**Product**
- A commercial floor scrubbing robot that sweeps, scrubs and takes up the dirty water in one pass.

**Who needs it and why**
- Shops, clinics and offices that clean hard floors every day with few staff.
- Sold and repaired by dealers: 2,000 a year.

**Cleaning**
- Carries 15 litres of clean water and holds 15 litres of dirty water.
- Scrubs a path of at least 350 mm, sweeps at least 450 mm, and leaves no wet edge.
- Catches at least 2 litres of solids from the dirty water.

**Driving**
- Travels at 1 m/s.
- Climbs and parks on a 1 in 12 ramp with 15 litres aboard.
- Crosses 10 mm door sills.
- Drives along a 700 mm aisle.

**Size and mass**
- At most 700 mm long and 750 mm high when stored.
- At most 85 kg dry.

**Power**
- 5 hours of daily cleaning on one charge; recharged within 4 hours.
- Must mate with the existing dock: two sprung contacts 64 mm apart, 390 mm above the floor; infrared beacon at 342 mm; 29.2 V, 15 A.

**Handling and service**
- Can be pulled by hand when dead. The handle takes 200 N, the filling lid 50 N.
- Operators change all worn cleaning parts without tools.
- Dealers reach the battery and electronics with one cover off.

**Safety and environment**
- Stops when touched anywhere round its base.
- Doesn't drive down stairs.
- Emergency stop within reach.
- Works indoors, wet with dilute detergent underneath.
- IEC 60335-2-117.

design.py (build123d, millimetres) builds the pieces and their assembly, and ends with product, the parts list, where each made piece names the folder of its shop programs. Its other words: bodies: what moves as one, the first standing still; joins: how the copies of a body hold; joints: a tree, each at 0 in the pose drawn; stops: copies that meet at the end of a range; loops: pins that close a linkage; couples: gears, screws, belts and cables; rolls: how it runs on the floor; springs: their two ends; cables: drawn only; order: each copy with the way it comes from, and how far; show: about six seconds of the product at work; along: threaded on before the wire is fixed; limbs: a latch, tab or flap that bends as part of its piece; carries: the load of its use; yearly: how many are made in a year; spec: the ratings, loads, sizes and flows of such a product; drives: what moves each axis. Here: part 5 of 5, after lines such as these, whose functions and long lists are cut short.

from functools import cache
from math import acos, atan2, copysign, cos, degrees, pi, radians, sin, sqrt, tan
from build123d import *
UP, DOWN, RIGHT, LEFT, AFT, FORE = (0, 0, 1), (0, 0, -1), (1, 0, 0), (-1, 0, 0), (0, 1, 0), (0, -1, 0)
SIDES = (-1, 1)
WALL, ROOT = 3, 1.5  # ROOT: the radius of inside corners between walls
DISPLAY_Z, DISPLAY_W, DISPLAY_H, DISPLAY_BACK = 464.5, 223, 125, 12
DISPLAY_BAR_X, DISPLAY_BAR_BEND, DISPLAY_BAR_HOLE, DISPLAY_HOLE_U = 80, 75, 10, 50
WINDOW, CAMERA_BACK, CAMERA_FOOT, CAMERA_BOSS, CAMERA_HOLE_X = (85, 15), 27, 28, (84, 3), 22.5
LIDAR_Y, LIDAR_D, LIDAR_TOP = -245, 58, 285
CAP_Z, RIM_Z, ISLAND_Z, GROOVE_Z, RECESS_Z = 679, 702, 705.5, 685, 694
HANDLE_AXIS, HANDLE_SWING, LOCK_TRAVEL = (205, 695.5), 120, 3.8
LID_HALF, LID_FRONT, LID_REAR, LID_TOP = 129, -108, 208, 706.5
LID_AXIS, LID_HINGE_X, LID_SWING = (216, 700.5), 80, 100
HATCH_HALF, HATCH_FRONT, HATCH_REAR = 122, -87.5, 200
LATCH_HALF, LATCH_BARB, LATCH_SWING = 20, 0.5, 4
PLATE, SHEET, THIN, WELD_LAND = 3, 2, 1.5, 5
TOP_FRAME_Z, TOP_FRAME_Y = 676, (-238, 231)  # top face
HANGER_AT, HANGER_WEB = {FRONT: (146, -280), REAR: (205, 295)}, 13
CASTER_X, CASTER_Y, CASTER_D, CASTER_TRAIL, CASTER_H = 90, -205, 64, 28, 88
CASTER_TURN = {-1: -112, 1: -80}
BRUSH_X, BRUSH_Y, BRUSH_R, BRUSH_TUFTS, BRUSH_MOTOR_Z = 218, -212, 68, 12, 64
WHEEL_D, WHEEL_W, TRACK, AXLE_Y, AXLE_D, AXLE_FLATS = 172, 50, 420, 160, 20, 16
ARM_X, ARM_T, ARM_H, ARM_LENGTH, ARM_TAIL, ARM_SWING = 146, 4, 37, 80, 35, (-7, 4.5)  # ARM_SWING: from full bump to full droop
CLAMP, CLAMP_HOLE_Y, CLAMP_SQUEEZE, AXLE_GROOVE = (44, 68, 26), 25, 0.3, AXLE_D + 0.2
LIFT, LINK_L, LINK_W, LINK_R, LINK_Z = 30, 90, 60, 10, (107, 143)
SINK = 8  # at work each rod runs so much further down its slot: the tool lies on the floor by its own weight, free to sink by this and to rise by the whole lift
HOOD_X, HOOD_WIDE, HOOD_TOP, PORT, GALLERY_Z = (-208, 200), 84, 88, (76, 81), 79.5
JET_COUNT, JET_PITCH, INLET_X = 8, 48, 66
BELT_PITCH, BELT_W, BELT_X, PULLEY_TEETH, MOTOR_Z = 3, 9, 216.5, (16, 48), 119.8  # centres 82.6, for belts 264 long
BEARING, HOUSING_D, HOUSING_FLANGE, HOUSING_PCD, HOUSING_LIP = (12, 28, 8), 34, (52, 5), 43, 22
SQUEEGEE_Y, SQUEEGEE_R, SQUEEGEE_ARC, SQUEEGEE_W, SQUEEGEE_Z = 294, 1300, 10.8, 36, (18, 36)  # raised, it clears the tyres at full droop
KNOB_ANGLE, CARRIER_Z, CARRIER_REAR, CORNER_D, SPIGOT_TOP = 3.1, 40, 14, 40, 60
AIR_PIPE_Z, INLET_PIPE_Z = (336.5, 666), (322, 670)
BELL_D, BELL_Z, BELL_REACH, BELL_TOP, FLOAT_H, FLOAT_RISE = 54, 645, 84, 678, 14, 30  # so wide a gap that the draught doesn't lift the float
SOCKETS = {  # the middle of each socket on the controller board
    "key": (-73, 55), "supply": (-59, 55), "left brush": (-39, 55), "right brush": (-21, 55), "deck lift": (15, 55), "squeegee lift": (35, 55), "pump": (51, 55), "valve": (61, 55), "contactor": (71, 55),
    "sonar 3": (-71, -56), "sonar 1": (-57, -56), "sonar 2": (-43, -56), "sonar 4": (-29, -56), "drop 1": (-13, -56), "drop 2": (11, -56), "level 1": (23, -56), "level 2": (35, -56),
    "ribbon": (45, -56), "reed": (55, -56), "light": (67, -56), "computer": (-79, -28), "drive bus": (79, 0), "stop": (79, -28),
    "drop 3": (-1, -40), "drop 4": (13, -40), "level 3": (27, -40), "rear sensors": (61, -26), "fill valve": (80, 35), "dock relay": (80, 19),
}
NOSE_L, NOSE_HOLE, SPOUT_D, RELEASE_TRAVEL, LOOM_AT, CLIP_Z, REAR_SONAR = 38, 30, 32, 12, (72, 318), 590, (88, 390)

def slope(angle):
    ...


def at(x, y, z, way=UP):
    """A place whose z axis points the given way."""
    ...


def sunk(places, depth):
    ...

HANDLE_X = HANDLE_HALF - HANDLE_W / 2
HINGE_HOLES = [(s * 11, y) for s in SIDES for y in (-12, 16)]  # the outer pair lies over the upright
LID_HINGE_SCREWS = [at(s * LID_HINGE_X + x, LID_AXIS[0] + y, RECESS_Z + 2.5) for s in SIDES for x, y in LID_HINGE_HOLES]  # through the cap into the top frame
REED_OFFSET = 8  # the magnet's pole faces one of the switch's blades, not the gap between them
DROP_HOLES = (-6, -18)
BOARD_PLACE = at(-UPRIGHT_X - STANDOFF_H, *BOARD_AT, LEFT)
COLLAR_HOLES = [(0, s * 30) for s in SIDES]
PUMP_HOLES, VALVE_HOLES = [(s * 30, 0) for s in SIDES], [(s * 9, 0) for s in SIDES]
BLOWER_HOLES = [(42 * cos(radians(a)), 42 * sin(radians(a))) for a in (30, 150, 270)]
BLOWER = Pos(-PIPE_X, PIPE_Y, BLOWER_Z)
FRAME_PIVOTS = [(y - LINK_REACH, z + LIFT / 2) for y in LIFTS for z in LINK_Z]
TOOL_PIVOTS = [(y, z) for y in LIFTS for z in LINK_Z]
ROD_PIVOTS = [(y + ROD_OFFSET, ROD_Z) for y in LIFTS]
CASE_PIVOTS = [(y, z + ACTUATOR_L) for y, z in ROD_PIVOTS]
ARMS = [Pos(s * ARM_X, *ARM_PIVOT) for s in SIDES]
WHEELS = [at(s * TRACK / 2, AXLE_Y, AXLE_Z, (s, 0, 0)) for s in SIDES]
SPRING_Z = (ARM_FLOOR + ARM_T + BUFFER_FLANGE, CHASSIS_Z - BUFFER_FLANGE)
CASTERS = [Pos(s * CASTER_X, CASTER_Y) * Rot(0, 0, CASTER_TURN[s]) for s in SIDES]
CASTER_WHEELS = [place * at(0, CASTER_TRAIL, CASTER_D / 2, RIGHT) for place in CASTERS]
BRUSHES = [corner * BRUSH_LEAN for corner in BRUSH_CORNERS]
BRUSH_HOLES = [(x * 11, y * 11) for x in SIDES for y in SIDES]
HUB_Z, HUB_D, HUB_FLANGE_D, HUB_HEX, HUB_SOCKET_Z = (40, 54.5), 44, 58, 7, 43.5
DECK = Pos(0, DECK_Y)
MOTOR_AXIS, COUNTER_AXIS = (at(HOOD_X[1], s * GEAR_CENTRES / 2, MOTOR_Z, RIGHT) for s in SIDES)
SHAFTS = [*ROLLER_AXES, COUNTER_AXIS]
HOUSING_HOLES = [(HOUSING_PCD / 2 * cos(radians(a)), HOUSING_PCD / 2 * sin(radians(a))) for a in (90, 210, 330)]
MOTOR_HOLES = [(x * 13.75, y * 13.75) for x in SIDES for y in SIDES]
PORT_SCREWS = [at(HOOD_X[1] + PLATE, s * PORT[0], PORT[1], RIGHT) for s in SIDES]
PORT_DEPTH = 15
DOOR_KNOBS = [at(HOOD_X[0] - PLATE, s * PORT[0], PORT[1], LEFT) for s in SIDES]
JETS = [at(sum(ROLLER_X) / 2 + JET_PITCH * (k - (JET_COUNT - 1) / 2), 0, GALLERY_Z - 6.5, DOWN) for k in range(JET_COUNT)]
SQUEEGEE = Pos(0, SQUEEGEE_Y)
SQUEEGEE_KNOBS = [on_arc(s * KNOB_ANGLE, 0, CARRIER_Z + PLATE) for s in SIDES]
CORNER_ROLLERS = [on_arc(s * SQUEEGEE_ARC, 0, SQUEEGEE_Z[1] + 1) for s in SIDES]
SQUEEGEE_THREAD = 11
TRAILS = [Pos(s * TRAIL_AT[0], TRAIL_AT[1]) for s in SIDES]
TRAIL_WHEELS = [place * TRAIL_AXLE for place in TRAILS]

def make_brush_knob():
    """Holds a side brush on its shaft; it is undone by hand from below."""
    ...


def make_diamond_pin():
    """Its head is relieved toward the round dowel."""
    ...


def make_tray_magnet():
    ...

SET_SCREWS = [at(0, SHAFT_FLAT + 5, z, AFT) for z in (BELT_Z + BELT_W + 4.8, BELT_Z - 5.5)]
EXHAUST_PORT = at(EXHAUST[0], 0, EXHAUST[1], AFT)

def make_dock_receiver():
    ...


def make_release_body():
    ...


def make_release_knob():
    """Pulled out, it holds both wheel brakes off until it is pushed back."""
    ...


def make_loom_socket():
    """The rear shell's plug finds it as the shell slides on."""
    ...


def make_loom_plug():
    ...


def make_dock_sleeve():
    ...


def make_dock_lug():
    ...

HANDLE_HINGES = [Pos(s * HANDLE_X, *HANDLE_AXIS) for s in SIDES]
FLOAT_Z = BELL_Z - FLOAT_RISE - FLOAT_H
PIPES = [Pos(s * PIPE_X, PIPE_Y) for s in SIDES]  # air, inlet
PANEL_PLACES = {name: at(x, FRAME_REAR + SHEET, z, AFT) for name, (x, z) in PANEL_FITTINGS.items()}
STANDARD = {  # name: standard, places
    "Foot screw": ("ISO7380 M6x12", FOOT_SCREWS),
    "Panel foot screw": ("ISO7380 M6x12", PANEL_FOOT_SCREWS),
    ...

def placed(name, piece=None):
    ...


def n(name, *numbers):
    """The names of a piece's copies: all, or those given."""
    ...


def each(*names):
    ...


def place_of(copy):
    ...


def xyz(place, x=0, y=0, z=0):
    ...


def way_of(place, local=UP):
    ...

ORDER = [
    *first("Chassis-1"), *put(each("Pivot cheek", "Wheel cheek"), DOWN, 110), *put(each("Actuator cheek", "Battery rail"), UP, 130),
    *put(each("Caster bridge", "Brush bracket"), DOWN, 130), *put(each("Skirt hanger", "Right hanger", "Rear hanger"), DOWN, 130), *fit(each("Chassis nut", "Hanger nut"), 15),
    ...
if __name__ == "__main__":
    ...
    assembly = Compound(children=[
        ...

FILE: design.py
        *placed("Release body", make_release_body()),  # Release body
        *placed("Release knob", make_release_knob()),  # Release knob
        *placed("Dock receiver", make_dock_receiver()),  # Dock receiver
        *placed("Dock sleeve", make_dock_sleeve()),  # Dock sleeve
        *placed("Dock lug", make_dock_lug()),  # Dock lug
        *placed("Loom socket", make_loom_socket()),  # Loom socket
        *placed("Loom plug", make_loom_plug()),  # Loom plug
        *placed("Foot screw"),  # Foot screw
        *placed("Panel foot screw"),  # Panel foot screw
        *placed("Chassis nut"),  # Chassis nut
        *placed("Skirt screw"),  # Skirt screw
        *placed("Hanger nut"),  # Hanger nut
        *placed("Base screw"),  # Base screw
        *placed("Drop sensor screw"),  # Drop sensor screw
        *placed("Caster nut"),  # Caster nut
        *placed("Brush motor screw"),  # Brush motor screw
        *placed("Brush knob", make_brush_knob()),  # Brush knob
        *placed("Ring screw"),  # Ring screw
        *placed("Clamp screw"),  # Clamp screw
        *placed("Clip"),  # Clip
        *placed("Hood nut"),  # Hood nut
        *placed("Saddle screw"),  # Saddle screw
        *placed("Weight screw"),  # Weight screw
        *placed("Tray magnet", make_tray_magnet()),  # Tray magnet
        *placed("Magnet screw"),  # Magnet screw
        *placed("Magnet nut"),  # Magnet nut
        *placed("Dowel"),  # Dowel
        *placed("Diamond pin", make_diamond_pin()),  # Diamond pin
        *placed("Port screw"),  # Port screw
        *placed("Gallery screw"),  # Gallery screw
        *placed("Gallery plug"),  # Gallery plug
        *placed("Housing screw"),  # Housing screw
        *placed("Motor screw"),  # Motor screw
        *placed("Set screw"),  # Set screw
        *placed("Drive guard screw"),  # Drive guard screw
        *placed("Stub screw"),  # Stub screw
        *placed("Trail wheel nut"),  # Trail wheel nut
        *placed("Blade bolt"),  # Blade bolt
        *placed("Wing nut"),  # Wing nut
        *placed("Switchgear screw"),  # Switchgear screw
        *placed("Shelf screw"),  # Shelf screw
        *placed("Shelf nut"),  # Shelf nut
        *placed("Bulkhead screw"),  # Bulkhead screw
        *placed("Front nut"),  # Front nut
        *placed("Rear screw"),  # Rear screw
        *placed("Rear nut"),  # Rear nut
        *placed("Panel screw"),  # Panel screw
        *placed("Battery screw"),  # Battery screw
        *placed("Upright nut"),  # Upright nut
        *placed("Post"),  # Post
        *placed("Socket screw"),  # Socket screw
        *placed("Socket nut"),  # Socket nut
        *placed("Plug screw"),  # Plug screw
        *placed("Clip screw"),  # Clip screw
        *placed("Clip nut"),  # Clip nut
        *placed("Frame screw"),  # Frame screw
        *placed("Frame nut"),  # Frame nut
        *placed("Cap screw"),  # Cap screw
        *placed("Cap nut"),  # Cap nut
        *placed("Lidar screw"),  # Lidar screw
        *placed("Lidar bracket screw"),  # Lidar bracket screw
        *placed("Lidar bracket nut"),  # Lidar bracket nut
        *placed("Pump screw"),  # Pump screw
        *placed("Blower screw"),  # Blower screw
        *placed("Standoff"),  # Standoff
        *placed("Board screw"),  # Board screw
        *placed("Computer screw"),  # Computer screw
        *placed("Belt screw"),  # Belt screw
        *placed("Shell screw"),  # Shell screw
        *placed("Upper belt screw"),  # Upper belt screw
        *placed("Guard screw"),  # Guard screw
        *placed("Eye screw"),  # Eye screw
        *placed("Bar screw"),  # Bar screw
        *placed("Display screw"),  # Display screw
        *placed("Camera screw"),  # Camera screw
        *placed("Camera bracket screw"),  # Camera bracket screw
        *placed("Speaker screw"),  # Speaker screw
        *placed("Dock screw"),  # Dock screw
        *placed("Dock nut"),  # Dock nut
        *placed("Float stop"),  # Float stop
        *placed("Handle screw"),  # Handle screw
        *placed("Handle magnet"),  # Handle magnet
        *placed("Handle hinge screw"),  # Handle hinge screw
        *placed("Lid screw"),  # Lid screw
        *placed("Tab screw"),  # Tab screw
        *placed("Lid hinge screw"),  # Lid hinge screw
    ])

# ================================================================ the product
GREY, BLACK, COAT, STAINLESS = "#85878a paint", "#1c1c1e plastic", "black paint", "stainless steel 304"
MADE = {  # material, finish
    **dict.fromkeys(("Base cover", "Skirt", "Lower belt", "Front shell", "Upper belt", "Rear shell"), ("PC-ABS", GREY)),
    **dict.fromkeys(("Lidar guard", "Top cap"), ("PC-ABS", BLACK)), "Lid": ("PC-ABS", "#4a4b4e plastic"), "Handle": ("PA6-GF30", "#2a2a2c plastic"),
    "Light band": ("PC", "white plastic"), "Lid tab": ("acetal (POM)", "#e08030 plastic"), "Sonar bezel": ("TPE", BLACK),
    **dict.fromkeys(("Bumper", "Buffer", "Blower gasket", "Spill tray"), ("rubber EPDM", "black rubber")),
    **dict.fromkeys(("Chassis", "Caster bridge", "Battery rail", "Pivot cheek", "Actuator cheek", "Wheel cheek", "Brush bracket", "Skirt hanger", "Right hanger", "Rear hanger", "Wheel arm", "Deck weight"), ("mild steel S235", COAT)),
    **dict.fromkeys(("Left upright", "Right upright", "Shelf", "Bulkhead", "Rear panel", "Top frame", "Lidar bracket"), ("galvanised steel DX51D", "zinc steel")),
    **dict.fromkeys(("Camera bracket", "Display bar", "Link", "Pin", "Deck saddle", "Deck cheek", "Squeegee carrier", "Carrier cheek", "Side door", "Front strip", "Rear strip", "Wheel spring"), (STAINLESS, STAINLESS)),
    "Drive plate": ("stainless steel 430", "stainless steel"),
    **dict.fromkeys(("Roller shaft", "Idler stub", "Spacer"), ("stainless steel 303", "stainless steel")),
    **dict.fromkeys(("Axle clamp", "Bearing housing"), ("aluminium 6061-T6", "aluminium")), "Roller hood": ("aluminium 6063-T6", "black anodised aluminium"),
    "Dock plate": ("brass C260", "nickel"), "Squeegee body": ("aluminium A380", "aluminium"),
    **dict.fromkeys(("Front blade", "Rear blade", "End seal"), ("rubber NR", "#c8404a rubber")),
    "Motor gear": ("PA6", "white plastic"), "Counter gear": ("acetal (POM)", "white plastic"), "Corner roller": ("acetal (POM)", "grey plastic"),
    **dict.fromkeys(("Drive guard", "Debris tray", "Brush hub", "Float bell", "Filter cover"), ("PP", BLACK)), "Strainer": ("PP", "#e08030 plastic"), "Tank lid": ("ABS", "#b8bcc0 plastic"),
    "Clean tank": ("HDPE", "#dfe8ee plastic"), "Recovery tank": ("HDPE", "#6d7175 plastic"), "Filler cap": ("TPE", "#2f6fc0 plastic"),
    **dict.fromkeys(("Air pipe", "Inlet pipe", "Overflow pipe"), ("PVC", "grey plastic")), "Float": ("foam", "white plastic"), "Sponge": ("foam", "#e6c84a plastic"), "Tank gasket": ("foam", "black rubber"), "Foam pad": ("foam", "black rubber"),
    "Controller board": ("FR4", "green plastic"),
}
PITCH = {3: 0.5, 4: 0.7, 5: 0.8, 6: 1, 8: 1.25, 12: 1.75, 22: 1, 32: 1.5}


def thread(d, z0, z1, points=((0, 0),), male=False):
    return [{"male": male, "d": d, "pitch": PITCH[d], "from": [x, y, z0], "to": [x, y, z1]} for x, y in points]


def thread_at(d, places, depth, start=0):
    return [{"male": False, "d": d, "pitch": PITCH[d], "from": xyz(p, z=-start), "to": xyz(p, z=-depth)} for p in places]


def bought(what, finish, material, grams, threads=()):
    return {"bought": what, "finish": finish, "material": material, "grams": grams, **({"threads": threads} if threads else {})}


HUB_MOTOR = "brushless servo hub motor 24 V 200 W, 7 N m, 172 tyre, 4096-line encoder, spring-applied brake 8 N m with Bowden hand release, CAN driver, IP65"
CASTER, TRAIL = "swivel stem castor 64, M12, 400 N", "stainless swivel stem castor 25, M6, 200 N"
BRUSH_MOTOR = "gear motor 37 mm 24 V 15 W, 30:1, 120 rpm, 0.8 N m, IP65"

ACTUATOR = "lead screw linear actuator 24 V 12 W, 400 N, stroke 38, IP65, self-locking, with end switches and Hall counter"
ROLLER_MOTOR = "brushless motor 57 mm 24 V 150 W, 2400 rpm, 0.6 N m, Hall sensors, IP65"
HANDLE_HINGE, LID_HINGE = "torque hinge 120 degrees, 3 N m of friction, with a detented slide bolt that holds it upright against 40 N m, hardened stainless", "torque hinge 100 degrees, 1 N m of friction, with a stop for 16 N m, hardened stainless"
SONAR = "ultrasonic range sensor pair 40 kHz 5 V 0.1 W"
RELEASE = "brake release pull knob M22, stroke 12, with detent, for two Bowden cables"
STEEL, ALU, NECK = "zinc steel", "aluminium", thread(22, 0, -12, male=True)
BOUGHT = {
    "Inner ring": {"bought": "BEARING 6001"}, "Outer ring": {"bought": "BEARING 6001"},  # sealed, stainless
    "Bush": bought("flanged polymer bush 8 x 10 x 5", "#3a3a3a plastic", "acetal (POM)", 0.4),
    "Knob": bought("star knob 30, stainless stud M5 x 12", BLACK, "PA6", 11, thread(5, 0, -12, male=True)),
    "Brush knob": bought("star knob 22, stainless stud M4 x 10 with locking patch", BLACK, "PA6", 4, thread(4, 0, -10, male=True)),
    "Tray magnet": bought("neodymium pot magnet 13 x 4.5, counterbored, 15 N", "chrome", "steel C45", 4),
    "Diamond pin": bought("diamond locating pin 4 x 8, shank m6, head g6, hardened stainless", "stainless steel", "stainless steel 420", 0.7),
    "Shoulder screw": bought("stainless shoulder screw ISO 7379 6 x 6, M5", "stainless steel", STAINLESS, 5, thread(5, 0, -9.5, male=True)),
    "Hub stator": bought(HUB_MOTOR, STEEL, "steel C45", 1700), "Hub rotor": bought(HUB_MOTOR, ALU, "aluminium A380", 1300), "Tyre": bought(HUB_MOTOR, "#77797b rubber", "rubber", 500),
    "Caster stem": bought(CASTER, STEEL, "steel C45", 90, thread(12, CASTER_H + 21, CASTER_H + 1, male=True)), "Caster fork": bought(CASTER, "#9a8880 paint", "steel DC01", 140),
    "Caster wheel": bought(CASTER, "white plastic", "PA6", 45), "Caster tyre": bought(CASTER, "#4c4c4c rubber", "TPU", 25),
    "Trail stem": bought(TRAIL, "stainless steel", STAINLESS, 14, thread(6, CARRIER_Z + 11, CARRIER_Z + 1, male=True)),
    "Trail fork": bought(TRAIL, "stainless steel", STAINLESS, 22), "Trail wheel": bought(TRAIL, "grey plastic", "PA6", 7),
    "Brush motor": bought(BRUSH_MOTOR, STEEL, "steel DC01", 230, thread(3, BRUSH_MOTOR_Z + PLATE, BRUSH_MOTOR_Z + PLATE + 7, BRUSH_HOLES)),
    "Brush shaft": bought(BRUSH_MOTOR, "steel", "steel C45", 14, thread(4, HUB_SOCKET_Z, HUB_SOCKET_Z + 10)),
    "Bristle ring": bought("side brush ring 136, 12 nylon tufts", "#262626 plastic", "PA6", 35),
    "Actuator": bought(ACTUATOR, ALU, "aluminium 6063-T6", 430), "Actuator rod": bought(ACTUATOR, ALU, "aluminium 6063-T6", 70),
    "Roller motor": bought(ROLLER_MOTOR, COAT, "aluminium A380", 950, thread(4, 0, -8, MOTOR_HOLES)), "Roller rotor": bought(ROLLER_MOTOR, "steel", "steel C45", 300),
    "Small pulley": bought("timing pulley HTD 3M, 16 teeth, bore 8", ALU, "aluminium 6061-T6", 8, thread_at(3, SET_SCREWS[:1], 4, -1)),
    "Large pulley": bought("timing pulley HTD 3M, 48 teeth, bore 8", ALU, "aluminium 6061-T6", 50, thread_at(3, SET_SCREWS[1:], 4, -0.2)),
    "Belt": bought("timing belt HTD 264-3M-9", "black rubber", "rubber CR", 6),
    "Roller": bought("cylindrical scrubbing brush 76 x 400, nylon bristles on a PP core", "#30343a plastic", "PP", 510),
    "Handle hinge": bought(HANDLE_HINGE, COAT, "stainless steel 420", 105, thread(5, TOP_FRAME_Z - HANDLE_AXIS[1], TOP_FRAME_Z - HANDLE_AXIS[1] + 5, HINGE_HOLES)),
    "Handle leaf": bought(HANDLE_HINGE, COAT, "stainless steel 420", 80), "Handle bolt": bought(HANDLE_HINGE, COAT, "stainless steel 420", 6),
    "Lid hinge": bought(LID_HINGE, COAT, "stainless steel 420", 26), "Lid leaf": bought(LID_HINGE, COAT, "stainless steel 420", 21),
    "Display": bought("10.1 inch touch display with cover glass, 12 V 5 W", "#485474 plastic", "glass", 420, thread(3, -DISPLAY_BACK, 5.5 - DISPLAY_BACK, [(x * DISPLAY_BAR_X, s * DISPLAY_HOLE_U) for x in SIDES for s in SIDES])),
    "Depth camera": bought("depth camera USB 5 V 2.5 W", "#0c0c0e plastic", "aluminium 6063-T6", 70, thread(3, -CAMERA_BACK, 6 - CAMERA_BACK, [(s * CAMERA_HOLE_X, 0) for s in SIDES])),
    "Eye": bought("camera module USB 5 V 0.8 W", "#0c0c0e plastic", "ABS", 9),
    "Sonar": bought(SONAR, ALU, "aluminium 6061-T6", 12), "Sonar mesh": bought(SONAR, "#0c0c0e plastic", "ABS", 0.2),
    "Lidar": bought("2D lidar 270 degrees, 12 V 3 W", "#0c0c0e plastic", "PC", 190, thread(3, LIDAR_TOP, LIDAR_TOP - 8, [(x * 17, y * 17) for x in SIDES for y in SIDES])),
    "Drop sensor": bought("time-of-flight drop sensor 5 V 0.1 W, range 600, IP65", BLACK, "ABS", 10, thread_at(3, [at(HANGER_WEB, 0, z, RIGHT) for z in DROP_HOLES], 7)),
    "Level sensor": bought("optical level sensor 5 V 0.05 W, push-in rubber stem", "black rubber", "rubber EPDM", 5), "Reed switch": bought("reed switch 5 V, self-adhesive", BLACK, "ABS", 4),
    "Ribbon switch": bought("pressure ribbon switch 8 x 2 x 2205, self-adhesive, trips at 10 N", BLACK, "PVC", 40), "Light strip": bought("LED strip 24 V 3 W, self-adhesive", "white plastic", "PET", 8),
    "Speaker": bought("loudspeaker 50, 8 ohm 3 W", BLACK, "ABS", 45),
    "Battery": bought("LiFePO4 battery module 25.6 V 50 Ah with BMS protection, thermistor, CAN charge gauge and a switched, fused charge port with two sockets", "#27508c plastic", "ABS", 11500),
    "Computer": bought("fanless navigation computer 12 V 15 W with Wi-Fi, Bluetooth and 4G", ALU, "aluminium 6063-T6", 650),
    "Main fuse": bought("two-way fuse holder with 50 A and 10 A fuses, 32 V", BLACK, "PBT-GF30", 60),
    "Contactor": bought("DC contactor 50 A, coil 24 V 2 W with suppressor", BLACK, "PBT-GF30", 150),
    "Power block": bought("two-pole fused distribution block 60 A", "grey plastic", "PA6", 110),
    "Roller driver": bought("brushless motor driver 24 V 15 A, CAN", ALU, "aluminium 6063-T6", 260),
    "Dock relay": bought("charge relay 30 A, normally open, coil 24 V 1.5 W", BLACK, "PBT-GF30", 45), "Bus hub": bought("CAN junction box, six keyed sockets, with terminator and a pass-through signal line", "grey plastic", "ABS", 60),
    "Pump": bought("diaphragm water pump 24 V 8 W, 0.6 l/min", BLACK, "PP", 260, thread(4, 0, -8, PUMP_HOLES)),
    "Water valve": bought("solenoid water valve 24 V 4 W, normally closed", "white plastic", "PP", 95, thread(4, 0, -8, VALVE_HOLES)),
    "Blower": bought("brushless wet vacuum blower 24 V 200 W with driver", "#505358 plastic", "PA6-GF30", 950, thread(4, 0, -9, BLOWER_HOLES)),
    "Silencer": bought("exhaust silencer 30, foam lined", BLACK, "TPE", 35), "Grommet": bought("pipe grommet 32 in 40, EPDM", "black rubber", "rubber EPDM", 8),
    "Tank fitting": bought("push-in tank spout 6 with rubber stem", "black rubber", "rubber EPDM", 4), "Drain fitting": bought("weld-on tank elbow 25", BLACK, "HDPE", 22),
    "Overflow grommet": bought("pipe grommet 20 in 25, EPDM", "black rubber", "rubber EPDM", 4), "Pipe clamp": bought("flanged pipe clamp 32 with its screw", BLACK, "PP", 14, thread(4, 0, -7, COLLAR_HOLES)),
    "Cable grommet": bought("cable grommet 15 in 20, EPDM", "black rubber", "rubber EPDM", 1),
    "Deck inlet": bought("hose nipple 6, M5", "stainless steel", STAINLESS, 4, thread(5, 0, -4, male=True)),
    "Panel nut": bought("lock nut M22 x 1", BLACK, "PA6", 2, thread(22, 0, 4)),
    "Stop button": bought("emergency stop button 22, two NC contacts 24 V 3 A", "red plastic", "PA6", 40, NECK), "Key switch": bought("key switch 22, 32 V 10 A", "chrome", "zinc", 45, NECK),
    "Charge socket": bought("charging socket 22, 32 V 20 A", BLACK, "PA6", 25, NECK), "Water filter": bought("panel water filter with shut-off, screw cap and steel mesh", "#2f6fc0 plastic", "PP", 35, NECK),
    "Fill port": bought("water coupling with check valve", "grey plastic", "acetal (POM)", 35, NECK), "Dock receiver": bought("infrared dock beacon receiver 5 V 0.05 W", "#0c0c0e plastic", "PC", 14, NECK),
    "Release body": bought(RELEASE, BLACK, "PA6-GF30", 35, NECK), "Release knob": bought(RELEASE, "yellow plastic", "PA6-GF30", 15),
    "Drain spout": bought("bulkhead hose spout 25, M32 x 1.5", BLACK, "PP", 25, thread(SPOUT_D, 0, -12, male=True)), "Spout nut": bought("lock nut M32 x 1.5", BLACK, "PA6", 4, thread(SPOUT_D, 0, 5)),
    "Drain elbow": bought("push-on hose elbow 25, EPDM", "black rubber", "rubber EPDM", 25), "Drain valve": bought("twist drain valve 25 for a hose end", BLACK, "PP", 40), "Hose clip": bought("spring pipe clip 34", BLACK, "PA6", 9),
    "Loom socket": bought("self-aligning drawer socket, 6 x 20 A and 12 x 5 A", BLACK, "PBT-GF30", 30), "Loom plug": bought("self-aligning drawer plug, 6 x 20 A and 12 x 5 A", BLACK, "PBT-GF30", 30),
    "Dock sleeve": bought("flanged brass sleeve 4.3 x 7", "brass", "brass C360", 1.5), "Dock lug": bought("ring terminal M4 for 2.5 mm2, tinned", "nickel", "copper", 1),
}
TAPPED = {
    "Top frame": thread_at(4, sunk(LID_HINGE_SCREWS, RECESS_Z + 2.5 - TOP_FRAME_Z), PLATE),
    "Axle clamp": thread(8, 0, -CLAMP[2], [(0, s * CLAMP_HOLE_Y) for s in SIDES]),
    "Bearing housing": thread(4, 0, -HOUSING_FLANGE[1], HOUSING_HOLES),
    "Squeegee body": thread_at(5, sunk(SQUEEGEE_KNOBS, PLATE) + CORNER_ROLLERS, SQUEEGEE_THREAD),
    "Roller hood": thread_at(5, PORT_SCREWS + DOOR_KNOBS, PLATE + PORT_DEPTH, PLATE) + thread_at(5, [at(INLET_X, 0, HOOD_TOP)], 5),
}
PIECES = {name: {"folder": name.lower().replace(" ", "_"), "material": material, "finish": finish} for name, (material, finish) in MADE.items()}
PIECES |= BOUGHT | {name: {"bought": spec} for name, (spec, _) in STANDARD.items()}
for name, threads in TAPPED.items():
    PIECES[name]["threads"] = threads


def side_bodies(k, side):
    return {
        f"{side} arm": [f"{name}-{k}" for name in ("Wheel arm", "Axle clamp", "Hub stator", "Buffer")] + n("Clamp screw", 2 * k - 1, 2 * k) + n("Bush", 15 + 2 * k, 16 + 2 * k),
        f"{side} wheel": n("Hub rotor", k) + n("Tyre", k),
        f"{side} caster": n("Caster fork", k),
        f"{side} caster wheel": n("Caster wheel", k) + n("Caster tyre", k),
        f"{side} brush": [f"{name}-{k}" for name in ("Brush shaft", "Brush hub", "Bristle ring", "Brush knob")] + n("Ring screw", 3 * k - 2, 3 * k - 1, 3 * k),
        f"{side} trail castor": n("Trail fork", k),
        f"{side} trail wheel": n("Trail wheel", k),
        f"{side} handle lock": n("Handle bolt", k),
        f"{side} corner roller": n("Corner roller", k),
    }


def lift_bodies(k, tool):
    links = {f"{tool} {level} link": n("Link", j) + n("Bush", *range(4 * j - 3, 4 * j + 1)) for level, j in (("lower", 2 * k - 1), ("upper", 2 * k))}
    return links | {f"{tool} actuator": n("Actuator", k), f"{tool} rod": n("Actuator rod", k)}


def tool_pins(k):
    return [f"{name}-{j}" for name in ("Pin", "Clip") for j in (3 + 2 * k, 4 + 2 * k, 8 + k)] + n("Spacer", 2 * k - 1, 2 * k)


def roller_body(k):
    return n("Roller", k) + n("Roller shaft", k) + n("Large pulley", k) + n("Set screw", k + 2) + n("Inner ring", 2 * k - 1, 2 * k) + n("Outer ring", 6 + k)


BODIES = {
    "frame": ["Chassis-1"], **side_bodies(1, "left"), **side_bodies(2, "right"), **lift_bodies(1, "deck"), **lift_bodies(2, "squeegee"),
    "deck": each("Roller hood", "Deck saddle", "Deck cheek", "Drive plate", "Side door", "Drive guard", "Deck weight", "Debris tray", "Deck inlet", "Bearing housing", "Idler stub", "Roller motor", "Belt", "Hood nut", "Saddle screw", "Weight screw",
                 "Tray magnet", "Magnet screw", "Magnet nut", "Dowel", "Diamond pin", "Port screw", "Gallery screw", "Gallery plug", "Housing screw", "Motor screw", "Drive guard screw", "Stub screw") + n("Knob", 1, 2) + n("Outer ring", *range(1, 7)) + n("Inner ring", 7, 8) + tool_pins(1),
    "front roller": roller_body(1), "rear roller": roller_body(2),
    "roller rotor": each("Roller rotor", "Motor gear") + n("Small pulley", 1) + n("Set screw", 1),
    "countershaft": n("Roller shaft", 3) + n("Counter gear") + n("Small pulley", 2) + n("Set screw", 2) + n("Inner ring", 5, 6),
    "squeegee": each("Squeegee carrier", "Carrier cheek", "Squeegee body", "End seal", "Front blade", "Rear blade", "Front strip", "Rear strip", "Blade bolt", "Wing nut", "Shoulder screw", "Trail stem", "Trail wheel nut") + n("Knob", 3, 4) + tool_pins(2),
    "handle": each("Handle", "Handle leaf", "Handle screw", "Handle magnet"), "lid": each("Lid", "Lid tab", "Lid leaf", "Lid screw", "Tab screw"), "float": n("Float"),
    "brake release": n("Release knob"),
}


def hinge(name, parent, point, axis=RIGHT, moves=None, **more):
    return {"name": name, "type": "hinge", "on": parent, "moves": moves or name, "at": list(point), "axis": list(axis), **more}


def slide(name, point, axis, travel, **more):
    return {"name": name, "type": "slide", "on": "frame", "moves": name, "at": point, "axis": list(axis), "range": [0, travel], **more}


def side_joints(k, side):
    j = k - 1
    return [
        hinge(f"{side} arm", "frame", xyz(ARMS[j]), range=list(ARM_SWING)),
        hinge(f"{side} wheel", f"{side} arm", xyz(WHEELS[j])),
        hinge(f"{side} caster", "frame", xyz(CASTERS[j], z=CASTER_H - 10), UP),
        hinge(f"{side} caster wheel", f"{side} caster", xyz(CASTER_WHEELS[j]), way_of(CASTER_WHEELS[j])),
        hinge(f"{side} brush", "frame", xyz(BRUSHES[j], z=BRUSH_MOTOR_Z), way_of(BRUSHES[j])),
        hinge(f"{side} trail castor", "squeegee", xyz(TRAILS[j], z=CARRIER_Z - 5), UP),
        hinge(f"{side} trail wheel", f"{side} trail castor", xyz(TRAIL_WHEELS[j])),
        slide(f"{side} handle lock", xyz(HANDLE_HINGES[j], y=18, z=-2), FORE, LOCK_TRAVEL, holds_by=n("Handle hinge", k) + n("Handle bolt", k), after={"handle": HANDLE_SWING}),
        hinge(f"{side} corner roller", "squeegee", xyz(SQUEEGEE * CORNER_ROLLERS[j], z=3), UP),
    ]


def lift_joints(j, tool):
    return [
        hinge(f"{tool} actuator", "frame", (0, *CASE_PIVOTS[j])),
        {"name": f"{tool} lift", "type": "slide", "on": f"{tool} actuator", "moves": f"{tool} rod", "at": [0, CASE_PIVOTS[j][0], CASE_PIVOTS[j][1] - 108], "axis": list(UP), "range": [-SINK, LIFT]},
        hinge(f"{tool} lower link", "frame", (0, *FRAME_PIVOTS[2 * j])), hinge(f"{tool} upper link", "frame", (0, *FRAME_PIVOTS[2 * j + 1])),
        hinge(f"{tool} pivot", f"{tool} lower link", (0, *TOOL_PIVOTS[2 * j]), moves=tool),
    ]


def joined(kind, *pairs):
    """Each pair is two lists of copies; a single copy in the second holds all those in the first."""
    return [[a, b, kind] for left, right in pairs for a, b in zip(left, right * len(left) if len(right) == 1 else right)]


def on_uprights(*names):
    return [([copy], n("Left upright" if place_of(copy).position.X < 0 else "Right upright")) for copy in each(*names)]


def twice(copies, times=2):
    return [copy for copy in copies for _ in range(times)]


JOINS = [
    *joined("weld", (each("Caster bridge", "Battery rail", "Pivot cheek", "Actuator cheek", "Wheel cheek", "Brush bracket", "Skirt hanger", "Right hanger", "Rear hanger"), n("Chassis"))),  # MIG fillets, in a jig
    *joined("weld", (n("Deck cheek"), n("Deck saddle")), (n("Carrier cheek"), n("Squeegee carrier"))),  # TIG fillets, in a jig
    *joined("weld", (n("Drain fitting"), n("Recovery tank"))),  # hot plate
    *joined("press", (n("Chassis nut"), n("Chassis")), (n("Hanger nut"), each("Skirt hanger", "Right hanger", "Rear hanger")), (n("Hood nut"), n("Roller hood")), (n("Shelf nut"), n("Shelf")), (n("Front nut"), n("Bulkhead")),
            (n("Lidar bracket nut"), n("Lidar bracket")), (n("Cable grommet"), n("Bulkhead")), *on_uprights("Rear nut", "Frame nut", "Cap nut", "Upright nut", "Standoff", "Post"),
            (n("Bush"), twice(n("Link"), 4) + twice(n("Wheel arm"))), (n("Buffer"), n("Wheel arm") + twice(n("Chassis"))),
            (n("Outer ring"), twice(n("Bearing housing")) + n("Roller")), (n("Inner ring", *range(1, 7)), twice(n("Roller shaft"))),
            (each("Dowel", "Diamond pin"), n("Bearing housing") * 2), (n("Drain elbow"), n("Drain spout")), (n("Filter cover"), n("Float bell")),
            (n("Sonar bezel"), n("Lower belt") * 4 + n("Rear shell") * 2), (n("Sonar"), n("Sonar bezel")), (n("Silencer"), n("Blower")),
            (n("Level sensor", 1, 3) + each("Tank fitting", "Filler cap", "Overflow grommet"), n("Clean tank")), (n("Level sensor", 2) + n("Grommet"), n("Recovery tank")), (each("Clean tank", "Recovery tank", "Overflow pipe"), n("Spill tray")),
            (each("Air pipe", "Inlet pipe"), n("Grommet")), (n("Overflow grommet"), n("Overflow pipe")), (each("Float bell", "Float stop"), n("Air pipe"))),
    *joined("clamp", (n("Pipe clamp"), n("Inlet pipe")), (n("Hose clip"), n("Drain valve"))),
    *joined("glue", (n("Handle magnet"), n("Handle")), (n("Foam pad"), n("Shelf")), (n("End seal"), n("Squeegee body")),
            (each("Light strip", "Reed switch"), n("Top frame")), (n("Ribbon switch"), n("Skirt")), (n("Tank gasket"), n("Tank lid"))),  # adhesive backing; contact cement for the magnet and the end seals
    *joined("magnet", (n("Tray magnet"), n("Drive plate"))),
    *joined("rests", (each("Strainer", "Tank gasket"), n("Recovery tank"))),
]


def socket(name, aside=0):
    return tuple(xyz(BOARD_PLACE * Pos(aside, 0), *SOCKETS[name], 1.6))


def cable(d, finish, *corners):
    """A run through corners, each rounded to three diameters; a fourth item names the body that carries a corner."""
    points, bodies = [Vector(c[:3]) for c in corners], [(*c, "frame")[3] for c in corners]
    legs = [b - a for a, b in zip(points, points[1:])]
    ways = [leg.normalized() for leg in legs]
    turns = [0, *[slope(a.get_angle(b) / 2) for a, b in zip(ways, ways[1:])], 0]
    through = [(bodies[0], points[0], ways[0])]
    for k in range(1, len(legs)):
        reach = turns[k] * min(3.05 * d, *[legs[j].length / (turns[j] + turns[j + 1]) for j in (k - 1, k)])
        through += [(bodies[k], points[k] - ways[k - 1] * reach, ways[k - 1]), (bodies[k], points[k] + ways[k] * reach, ways[k])]
    through.append((bodies[-1], points[-1], ways[-1]))
    through = [a for a, b in zip(through, through[1:]) if (a[1] - b[1]).length > 1] + through[-1:]
    return {"d": d, "finish": finish, "through": [[body, [round(v, 2) for v in point], [round(v, 4) for v in way]] for body, point, way in through]}


HOSE, TUBE, JACKET, RED, ORANGE, YELLOW, GREY_LEAD = "#3a3c3e rubber", "#9cc4dc plastic", "black rubber", "red plastic", "#e07020 plastic", "yellow plastic", "grey plastic"
# Each red lead and its black return are single cores; every other lead is a sheathed cable of two to eight cores with a keyed plug.
CABLES = [
    cable(32, HOSE, (0, SQUEEGEE_Y, 60, "squeegee"), (0, SQUEEGEE_Y, 92, "squeegee"), (71, 234, 172), (71, 152, 284), (71, 152, 322)),  # suction hose, squeegee to recovery tank
    cable(31, HOSE, (132, 164, 310), (132, 200, 310)),  # recovery tank to drain spout
    cable(31, HOSE, (132, 304, 350), (132, 304, 400), (132, 283.5, 501.1), (132, 281.3, 551.1)),  # drain hose, outside; it stretches to twice its length
    cable(9, TUBE, (-136, -100, 338), (-136, -100, 318), (-158, -100, 296), (-158, -100, 256), (-158, 80, 256), (-158, 118, 294), (-158, 166, 294)),  # clean tank to filter
    cable(9, TUBE, (-158, 166, 306), (-158, -72, 306), (-106, -124, 306), (-106, -124, 250), (-145, -84, 250), (-145, -84, 330), (-145, -143, 330)),  # filter to pump
    cable(9, TUBE, (-121, -143, 330), (-121, -106, 330), (-70, -106, 278), (-70, -164, 278), (-40, -164, 308), (15, -164, 308)),  # pump to water valve
    cable(9, TUBE, (75, -164, 308), (122, -164, 308), (122, -122, 266), (66, -122, 266), (66, -122, 131), (66, -57, 131, "deck"), (66, -57, 103, "deck")),  # water valve to deck
    cable(9, TUBE, (100, 192, 270), (100, 144, 270), (100, 92, 218), (100, -44, 218), (100, -78, 252), (100, -190, 252), (136, -226, 252), (136, -226, 308), (136, -190, 308)),  # fill port to fill valve
    cable(9, TUBE, (136, -130, 308), (136, -100, 308), (136, -100, 338)),  # fill valve to clean tank
    cable(5, JACKET, (-63, 208, 259), (-63, 208, 200), (-80, 208, 182), (-80, 160, 182), (-80, 160, 128), (-80, 170, 86, "left arm"), (-98, 170, 86, "left arm")),  # Bowden cable, release knob to left brake
    cable(5, JACKET, (-53, 208, 259), (-53, 208, 192), (-53, 160, 192), (80, 160, 192), (80, 160, 128), (80, 170, 86, "right arm"), (98, 170, 86, "right arm")),  # Bowden cable, release knob to right brake
    cable(6, RED, (198, -25, 321), (198, -25, 416)),  # battery plus to main fuse
    cable(6, JACKET, (198, 66, 321), (198, 66, 416)),  # battery minus to power block
    cable(6, RED, (202, -21, 440), (202, -2, 440)),  # main fuse to contactor
    cable(6, RED, (202, 38, 440), (202, 54, 440)),  # contactor to power block
    cable(6, JACKET, (202, 60, 464), (202, 60, 533)),  # power block to roller driver
    cable(7, JACKET, (198, 110, 436), (198, 148, 436), (198, 148, 274), (120, 148, 196), (-74, 148, 196), (-74, 124, 172), (-74, 124, 128), (-74, 149, 86, "left arm"), (-98, 149, 86, "left arm")),  # power block to left hub motor
    cable(7, JACKET, (210, 110, 424), (210, 140, 424), (210, 140, 284), (74, 140, 284), (74, 140, 186), (74, 124, 170), (74, 124, 128), (74, 149, 86, "right arm"), (98, 149, 86, "right arm")),  # power block to right hub motor
    cable(6, JACKET, (210, 110, 448), (210, 140, 448), (230, 140, 428), (230, 140, 306), (134, 140, 210), (108, 140, 210), (96, 152, 210), (-84, 152, 210), (-84, 152, 247.5)),  # power block to blower
    cable(7, ORANGE, (202, -45, 556), (202, -66, 556), (186, -82, 556), (186, -136, 556), (186, -136, 288), (86, -136, 188), (86, -136, 136), (86, -85.5, 136, "deck"), (108, -85.5, 136, "deck")),  # roller driver to roller motor
    cable(7, JACKET, (88, 224, 312), (88, 150, 312), (126, 150, 274), (160, 150, 308), (196, 150, 308), (196, 76, 308)),  # loom socket to battery, from the charge socket
    cable(6, JACKET, (88, 224, 324), (88, 174, 324), (122, 174, 290), (204, 174, 290), (204, 194, 310), (204, 194, 424)),  # loom socket to dock relay
    cable(6, JACKET, (204, 168, 440), (204, 116, 440), (232, 116, 412), (232, 40, 412), (196, 40, 376), (196, 40, 321)),  # dock relay to battery
    cable(3, RED, socket("supply", -2.5), (-218, 8.5, 385), (-230, 8.5, 396), (-230, -156, 396), (-230, -200, 440), (202, -200, 440), (202, -51, 440)),  # controller, plus
    cable(3, JACKET, socket("supply", 2.5), (-218, 13.5, 385), (-234, 13.5, 400), (-234, -200, 400), (232, -200, 400), (232, 4, 400), (232, 84, 480), (206, 84, 480), (206, 84, 464)),  # controller, minus
    cable(3, GREY_LEAD, socket("contactor"), (-222, 141, 385), (-222, 246, 490), (-122, 246, 490), (-102, 226, 490), (162, 226, 490), (174, 238, 490), (230, 238, 490), (230, 18, 490), (206, 18, 490), (206, 18, 462)),  # contactor coil
    cable(3, GREY_LEAD, socket("dock relay"), (-218, 150, 421), (-226, 158, 421), (-226, 236, 421), (-178, 236, 421), (-162, 220, 421), (154, 220, 421), (154, 240, 421), (206, 240, 472), (206, 184, 472), (206, 184, 456)),  # dock relay coil
    cable(4, GREY_LEAD, socket("drive bus"), (-226, 149, 440), (-226, 162, 426), (-226, 176, 426), (-226, 236, 486), (-176, 236, 486), (-164, 224, 486), (164, 224, 486), (176, 236, 486), (226, 236, 486), (226, 124, 598), (198, 124, 598), (198, 124, 577)),  # CAN and blower speed, to the bus hub
    cable(4, GREY_LEAD, (198, 114, 557), (198, 65, 557)),  # bus hub to roller driver
    cable(4, GREY_LEAD, (198, 148, 537), (198, 148, 466), (198, 156, 458), (198, 156, 282), (112, 156, 196), (-84, 156, 196), (-84, 142, 182), (-84, 142, 128), (-84, 160, 86, "left arm"), (-98, 160, 86, "left arm")),  # bus hub to left hub motor
    cable(4, GREY_LEAD, (198, 136, 537), (198, 136, 460), (184, 136, 446), (184, 164, 446), (184, 164, 268), (112, 164, 196), (84, 164, 196), (84, 142, 174), (84, 142, 128), (84, 160, 86, "right arm"), (98, 160, 86, "right arm")),  # bus hub to right hub motor
    cable(4, GREY_LEAD, (198, 160, 537), (198, 160, 458), (190, 160, 450), (190, 160, 292), (138, 108, 292), (-2, 108, 292), (-66, 108, 228), (-66, 140, 228), (-66, 140, 247.5)),  # bus hub to blower
    cable(4, GREY_LEAD, (198, 122, 537), (198, 122, 494), (226, 122, 494), (226, 12, 384), (196, 12, 384), (196, 12, 321)),  # bus hub to battery
    cable(4, JACKET, socket("key"), (-232, -3, 385), (-232, 192, 385), (-232, 192, 280), (-36, 192, 280), (8, 192, 324), (78, 192, 324), (78, 224, 324)),  # key switch, to the loom socket
    cable(4, YELLOW, socket("stop"), (-226, 149, 468), (-226, 149, 314), (-226, 188, 274), (-56, 188, 274), (-42, 202, 274), (-42, 202, 324), (70, 202, 324), (70, 224, 324)),  # stop button, to the loom socket
    cable(4, GREY_LEAD, socket("rear sensors"), (-226, 131, 466), (-226, 131, 316), (-150, 208, 316), (-150, 208, 344), (26, 208, 344), (42, 192, 344), (62, 192, 344), (62, 212, 324), (62, 224, 324)),  # rear sonars and dock receiver, to the loom socket
    cable(3, JACKET, (-202, 85, 290), (-202, 148, 290), (-166, 148, 290), (-166, 208, 350), (54, 208, 350), (54, 208, 324), (54, 224, 324)),  # speaker, to the loom socket
    cable(7, JACKET, (72, 250, 328), (72, 250, 360), (0, 250, 360), (0, 216, 394), (0, 240, 418), (0, 240, 445.6)),  # loom plug to charge socket
    cable(4, RED, (60, 254, 308), (60, 254, 286), (46, 240, 286), (-32, 240, 286), (-32, 258.3, 304), (-32, 258.3, 351.7)),  # loom plug to dock plate, plus
    cable(4, JACKET, (54, 254, 308), (54, 254, 288), (12, 254, 288), (12, 238, 304), (12, 238, 332), (32, 258.3, 332), (32, 258.3, 351.7)),  # loom plug to dock plate, minus
    cable(4, JACKET, (62, 250, 328), (62, 250, 346), (62, 232, 364), (-70, 232, 364), (-70, 232, 579.5)),  # loom plug to key switch
    cable(4, YELLOW, (82, 250, 328), (82, 250, 380), (82, 232, 398), (82, 232, 466), (0, 232, 548), (0, 232, 579)),  # loom plug to stop button
    cable(3, JACKET, (90, 250, 328), (90, 250, 376), (98, 250, 384), (98, 250, 474), (0, 250, 474), (0, 236, 488), (0, 236, 500)),  # loom plug to speaker
    cable(3, GREY_LEAD, (54, 250, 328), (54, 250, 348), (54, 236, 362), (-88, 236, 362), (-88, 236, 389.5), (-88, 251.3, 389.5)),  # loom plug to sonar 5
    cable(3, GREY_LEAD, (88, 256, 328), (88, 256, 370), (108, 256, 370), (108, 236, 389.5), (88, 236, 389.5), (88, 251.3, 389.5)),  # loom plug to sonar 6
    cable(3, GREY_LEAD, (54, 256, 328), (54, 256, 360), (74, 256, 360), (74, 256, 341), (36, 256, 341), (26, 246, 341), (9.5, 246, 341)),  # loom plug to dock receiver
    cable(3.5, JACKET, socket("left brush"), (-224, 31, 385), (-224, 31, 356), (-224, -120, 356), (-100, -120, 232), (-100, -120, 176), (-209.5, -120, 176), (-209.5, -226.7, 176), (-209.5, -226.7, 146.3)),  # left brush motor
    cable(3.5, JACKET, socket("right brush"), (-230, 49, 385), (-230, 22, 358), (-230, -126, 358), (-50, -126, 178), (-50, -164, 178), (72, -164, 178), (114, -122, 178), (136, -122, 178), (209.5, -195.5, 178), (209.5, -226.7, 178), (209.5, -226.7, 146.3)),  # right brush motor
    cable(4, JACKET, socket("deck lift"), (-232, 85, 385), (-232, 52, 352), (-232, -111, 352), (-96, -111, 216), (0, -111, 216), (0, -111, 237, "deck actuator")),  # deck actuator
    cable(4, JACKET, socket("squeegee lift"), (-232, 105, 385), (-232, 176, 312), (-186, 176, 312), (-90, 176, 216), (0, 176, 216), (0, 176, 237, "squeegee actuator")),  # squeegee actuator
    cable(3, JACKET, socket("pump"), (-222, 121, 385), (-222, 121, 316), (-234, 121, 304), (-234, -175, 304), (-42, -175, 304), (-42, -175, 328), (-57, -175, 328)),  # pump
    cable(3, JACKET, socket("valve"), (-222, 131, 385), (-222, 120, 396), (-222, -204, 396), (-182, -204, 396), (-122, -204, 336), (45, -204, 336), (45, -178, 336)),  # water valve
    cable(3, JACKET, socket("fill valve"), (-222, 150, 405), (-222, -214, 405), (-192, -214, 405), (-124, -214, 336), (36, -214, 336), (90, -160, 336), (122, -160, 336)),  # fill valve
    cable(5, JACKET, socket("computer"), (-228, -9, 468), (-228, -30, 446), (-228, -30, 422), (-204, -30, 398), (-204, -30, 350)),  # computer
    cable(4, JACKET, (-200, -45, 342), (-200, -178, 342), (-184, -194, 342), (-184, -194, 523.7), (0, -194, 523.7), (0, -261.5, 523.7)),  # display
    cable(4, JACKET, (-210, -45, 330), (-210, -60, 330), (-186, -84, 330), (-186, -84, 596.8), (-186, -198, 596.8), (-36, -198, 596.8), (-36, -262, 596.8), (-36, -268, 590.8)),  # upper depth camera
    cable(4, JACKET, (-200, -45, 278), (-200, -106, 278), (-164, -106, 278), (-66, -106, 180.2), (-66, -271.7, 180.2), (-45, -271.7, 180.2)),  # lower depth camera
    cable(4, JACKET, (-200, -45, 294), (-200, -134, 294), (-172, -134, 266), (0, -134, 266), (0, -215, 266)),  # lidar
    cable(3, JACKET, (-200, -45, 314), (-200, -162, 314), (-142, -220, 314), (-142, -220, 376), (0, -220, 376), (0, -270, 376), (0, -270, 364.5)),  # round camera
    cable(3, GREY_LEAD, socket("sonar 1"), (-226, 13, 496), (-226, -186, 496), (-226, -186, 301.4), (-162.5, -186, 301.4), (-162.5, -273.2, 301.4)),  # sonar 1
    cable(3, GREY_LEAD, socket("sonar 2"), (-230, 27, 496), (-230, -224, 496), (-84, -224, 350), (162.5, -224, 350), (162.5, -224, 301.4), (162.5, -273.2, 301.4)),  # sonar 2
    cable(3, GREY_LEAD, socket("sonar 3"), (-222, -1, 496), (-222, -207.9, 496), (-210, -207.9, 484), (-210, -207.9, 301.4), (-233, -207.9, 301.4)),  # sonar 3
    cable(3, GREY_LEAD, socket("sonar 4"), (-230, 41, 496), (-230, 41, 390), (-230, -200, 390), (190, -200, 390), (190, -200, 301.4), (214, -200, 301.4), (222, -207.9, 301.4), (233, -207.9, 301.4)),  # sonar 4
    cable(3, GREY_LEAD, socket("drop 1"), (-226, 57, 496), (-226, -68, 372), (-186, -68, 372), (-186, -68, 194), (-186, -284, 194), (-146, -284, 154), (-146, -247.1, 154), (-146, -247.1, 72.1)),  # drop sensor 1
    cable(3, GREY_LEAD, socket("drop 2"), (-226, 81, 496), (-226, -54, 362), (-226, -128, 362), (-62, -128, 198), (60, -128, 198), (60, -154, 172), (82, -154, 172), (114, -122, 172), (146, -122, 172), (146, -247.1, 172), (146, -247.1, 72.1)),  # drop sensor 2
    cable(3, GREY_LEAD, socket("drop 3"), (-226, 69, 480), (-226, 69, 378), (-226, 182, 264), (-96, 182, 264), (-96, 182, 204), (-96, 210, 176), (-205, 210, 176), (-205, 268.1, 118), (-205, 268.1, 100.1)),  # drop sensor 3
    cable(3, GREY_LEAD, socket("drop 4"), (-226, 83, 480), (-226, 144, 480), (-226, 144, 336), (-72, 144, 182), (98, 144, 182), (150, 196, 182), (205, 196, 182), (205, 268.1, 182), (205, 268.1, 100.1)),  # drop sensor 4
    cable(3, GREY_LEAD, socket("level 1"), (-230, 93, 496), (-230, 80, 508), (-230, -216, 508), (-104, -216, 382), (0, -216, 382), (0, -197, 382)),  # clean tank empty
    cable(3, GREY_LEAD, socket("level 2"), (-224, 105, 496), (-224, 105, 594), (-224, 242, 594), (-130, 242, 594), (-130, 242, 624), (-130, 222, 624)),  # recovery tank full
    cable(3, GREY_LEAD, socket("level 3"), (-218, 97, 480), (-226, 97, 488), (-226, 97, 588), (-226, -200, 588), (0, -200, 588), (0, -212, 600), (0, -212, 620), (0, -197, 620)),  # clean tank full
    cable(3, JACKET, socket("ribbon"), (-230, 115, 496), (-230, 238, 374), (-230, 238, 322), (-90, 238, 182), (-90, 238, 96), (-90, 324.2, 96)),  # bumper switch
    cable(3, GREY_LEAD, socket("reed"), (-230, 125, 496), (-230, 102, 518), (-230, -204, 518), (140, -204, 518), (140, -204, 678.5), (140, -50, 678.5), (175, -50, 678.5), (175, -34 + REED_OFFSET, 678.5)),  # handle switch
    cable(3, GREY_LEAD, socket("light"), (-230, 137, 496), (-230, 108, 524), (-230, -168, 524), (-158, -239.7, 524), (-158, -239.7, 659)),  # light strip
]

ROLLER_RATIO = PULLEY_TEETH[1] / PULLEY_TEETH[0]
product = {
    "name": "Commercial floor scrubbing robot",
    "yearly": 2000,
    "pieces": PIECES,
    "bodies": BODIES,
    "joins": JOINS,
    "joints": [
        *lift_joints(0, "deck"), *lift_joints(1, "squeegee"), *side_joints(1, "left"), *side_joints(2, "right"),
        *[hinge(name, "deck", xyz(DECK * axis, z=-8)) for name, axis in zip(("front roller", "rear roller", "countershaft", "roller rotor"), [*SHAFTS, MOTOR_AXIS])],
        hinge("handle", "frame", (HANDLE_X, *HANDLE_AXIS), LEFT, range=[0, HANDLE_SWING], holds_by=["Handle hinge-2", "Handle leaf-2"]),
        hinge("lid", "frame", (LID_HINGE_X, *LID_AXIS), LEFT, range=[0, LID_SWING], holds_by=["Lid hinge-2", "Lid leaf-2"], after={"latch": LATCH_SWING}),
        slide("float", xyz(PIPES[0], z=FLOAT_Z + FLOAT_H / 2), UP, FLOAT_RISE, holds_by="load"),
        slide("brake release", xyz(PANEL_PLACES["Release body"], z=NOSE_L / 2), AFT, RELEASE_TRAVEL, holds_by=each("Release body", "Release knob")),
    ],

    "limbs": [{"name": "latch", "of": "Lid tab-1", "box": [[-LATCH_HALF - 1, HATCH_FRONT - 1, RECESS_Z - 8], [LATCH_HALF + 1, HATCH_FRONT + 2, LID_TOP - WALL - 0.5]],
               "at": [0, HATCH_FRONT + 0.9, LID_TOP - WALL - 0.5], "axis": list(RIGHT), "range": [0, LATCH_SWING]}],
    "stops": [
        *[{"joint": f"{side} arm", "at": end, "between": n("Wheel arm", k) + n("Pin", 12 + 2 * k)} for k, side in ((1, "left"), (2, "right")) for end in ARM_SWING],
        {"joint": "handle", "at": HANDLE_SWING, "between": ["Handle leaf-2", "Handle hinge-2"]},
        {"joint": "lid", "at": 0, "between": ["Lid-1", "Top cap-1"]}, {"joint": "lid", "at": LID_SWING, "between": ["Lid leaf-2", "Lid hinge-2"]},
        {"joint": "float", "at": 0, "between": ["Float-1", "Float stop-1"]}, {"joint": "float", "at": FLOAT_RISE, "between": ["Float-1", "Float bell-1"]},
    ],
    "loops": [{"between": [f"{tool} {part}", tool], "at": [0, *point], "axis": list(RIGHT)}
              for j, tool in enumerate(("deck", "squeegee")) for part, point in (("upper link", TOOL_PIVOTS[2 * j + 1]), ("rod", ROD_PIVOTS[j]))],
    "couples": [
        {"follows": "roller rotor", "drive": "front roller", "between": ["Small pulley-1", "Large pulley-1"], "belt": "Belt-1"},
        {"follows": "countershaft", "drive": "roller rotor", "ratio": -1, "between": ["Counter gear-1", "Motor gear-1"]},
        {"follows": "rear roller", "drive": "countershaft", "between": ["Large pulley-2", "Small pulley-2"], "belt": "Belt-2"},
    ],
    "springs": [{"copy": f"Wheel spring-{k}", "from": ["frame", [s * ARM_X, AXLE_Y, SPRING_Z[1]]], "to": [f"{side} arm", [s * ARM_X, AXLE_Y, SPRING_Z[0]]]} for k, s, side in ((1, -1, "left"), (2, 1, "right"))],
    "rolls": {"along": list(FORE), "wheels": [["left wheel", "Tyre-1"], ["right wheel", "Tyre-2"]]},
    "drives": [
        *[{"joint": f"{side} wheel", "by": n("Hub stator", k) + n("Hub rotor", k), "rated": 7, "peak": 18, "speed": 800, "brake": True} for k, side in ((1, "left"), (2, "right"))],
        *[{"joint": f"{side} brush", "by": n("Brush motor", k) + n("Brush shaft", k), "rated": 0.8, "peak": 2, "speed": 720, "brake": False} for k, side in ((1, "left"), (2, "right"))],
        *[{"joint": f"{tool} lift", "by": n("Actuator", k) + n("Actuator rod", k), "rated": 400, "peak": 500, "speed": 8, "brake": True} for k, tool in ((1, "deck"), (2, "squeegee"))],
        {"joint": "front roller", "by": ["Roller motor-1", "Roller rotor-1"], "rated": 0.55 * ROLLER_RATIO, "peak": 1.4 * ROLLER_RATIO, "speed": 2400 * 6 / ROLLER_RATIO, "brake": False},
    ],
    "carries": [{"on": ["Clean tank-1"], "newtons": 150}, {"on": ["Recovery tank-1"], "newtons": 170}],
    # Rails
    #   battery   25.6 V, 50 A   pack, main fuse; charged at 29.2 V, 15 A through the socket, or through the dock plates and the dock relay
    #                            the relay is open at rest: the plates are dead until the dock receiver sees the dock
    #   drives    25.6 V, 45 A   main fuse, contactor, power block (6 mm2); the contactor's coil runs through the stop button and a switch on the controller
    #   logic     25.6 V, 3 A    the main holder's 10 A fuse, controller (1.5 mm2), key switch; also the light strip
    #   motors    25.6 V, 5 A    behind the key switch, through a relay on the controller whose coil also runs through the stop button
    #   12 V, 2.65 A of 3 A from the controller: computer, display, lidar.  5 V, 3 A from the controller: sensors.  USB 5 V from the computer: cameras.
    # The stop button drops contactor and relay: all drives lose power, the wheel brakes fall in and both water valves shut.
    # All that the rear shell carries is wired to one plug, which mates with the loom socket as the shell goes on.
    # Its heavy contacts serve the charge socket, the dock plates and the key switch.
    # Loads
    #   hub motors with encoders, 8 A each (20 A peak): own drivers, which also hold the brakes off; 2.5 mm2 from the power block, CAN from the bus hub
    #   roller motor, 7 A (15 A peak): roller driver, 2.5 mm2 from the power block, CAN from the bus hub; phases and Hall sensors in one cable
    #   blower, 8 A: own driver; 1.5 mm2 from the power block, a speed line from the bus hub
    #   the pack's management reports its charge, current and temperature over CAN, through the bus hub
    #   side brushes 0.6 A and actuators 0.5 A with Hall counters: four bridges on the controller (2 A each), 0.5 mm2
    #   pump, water valve, fill valve, contactor coil, dock relay coil, light strip: low-side switches on the controller, 0.5 mm2
    #   six sonars, four drop and three level sensors, dock receiver, bumper and handle switches, the stop button's second contact: inputs of the controller
    #   display, lidar, three cameras, speaker: ports of the computer, which reaches the controller over CAN
    # Power in W      blower  rollers  wheels  side brushes  pump, valves  electronics   sum   run time
    #   daily setting     85       65      30            10             8           32   230   5 h
    #   full setting     205      140      80            25            15           35   500   2.3 h
    "cables": CABLES,
    "order": ORDER,
    "show": [
        {"move": {"deck lift": LIFT, "squeegee lift": LIFT, "left caster": -CASTER_TURN[-1], "right caster": -CASTER_TURN[1]}, "seconds": 1},
        {"move": {"roll": 200, "left caster wheel": 360, "right caster wheel": 360}, "seconds": 1},
        {"move": {"deck lift": 0, "squeegee lift": 0}, "seconds": 1},
        {"move": {"roll": 800, "left caster wheel": 1430, "right caster wheel": 1430, "left brush": 1080, "right brush": -1080, "front roller": 2880}, "seconds": 2.5, "steady": True},
        {"move": {"handle": HANDLE_SWING, "latch": LATCH_SWING}, "seconds": 1},
        {"move": {"lid": LID_SWING, "left handle lock": LOCK_TRAVEL, "right handle lock": LOCK_TRAVEL}, "seconds": 1},
    ],
    "spec": {"size": [572, 641, 707], "grams": 76000, "volts": 25.6, "watts": 230, "run_hours": 5,
             "loads": [{"joint": "handle", "newtons": 200}, {"joint": "lid", "newtons": 50}],
             "flows": [{"of": "air", "bar": 0.08, "in": xyz(PIPES[1], z=INLET_PIPE_Z[0] + 3), "out": xyz(BLOWER * EXHAUST_PORT, z=100), "open": {"float": 0}, "shut": {"float": FLOAT_RISE}, "bore": 6},
                       {"of": "water", "bar": 0.3, "in": xyz(DECK, INLET_X, 0, HOOD_TOP + 13), "out": xyz(DECK * JETS[0], z=-1), "bore": 1}]},
}
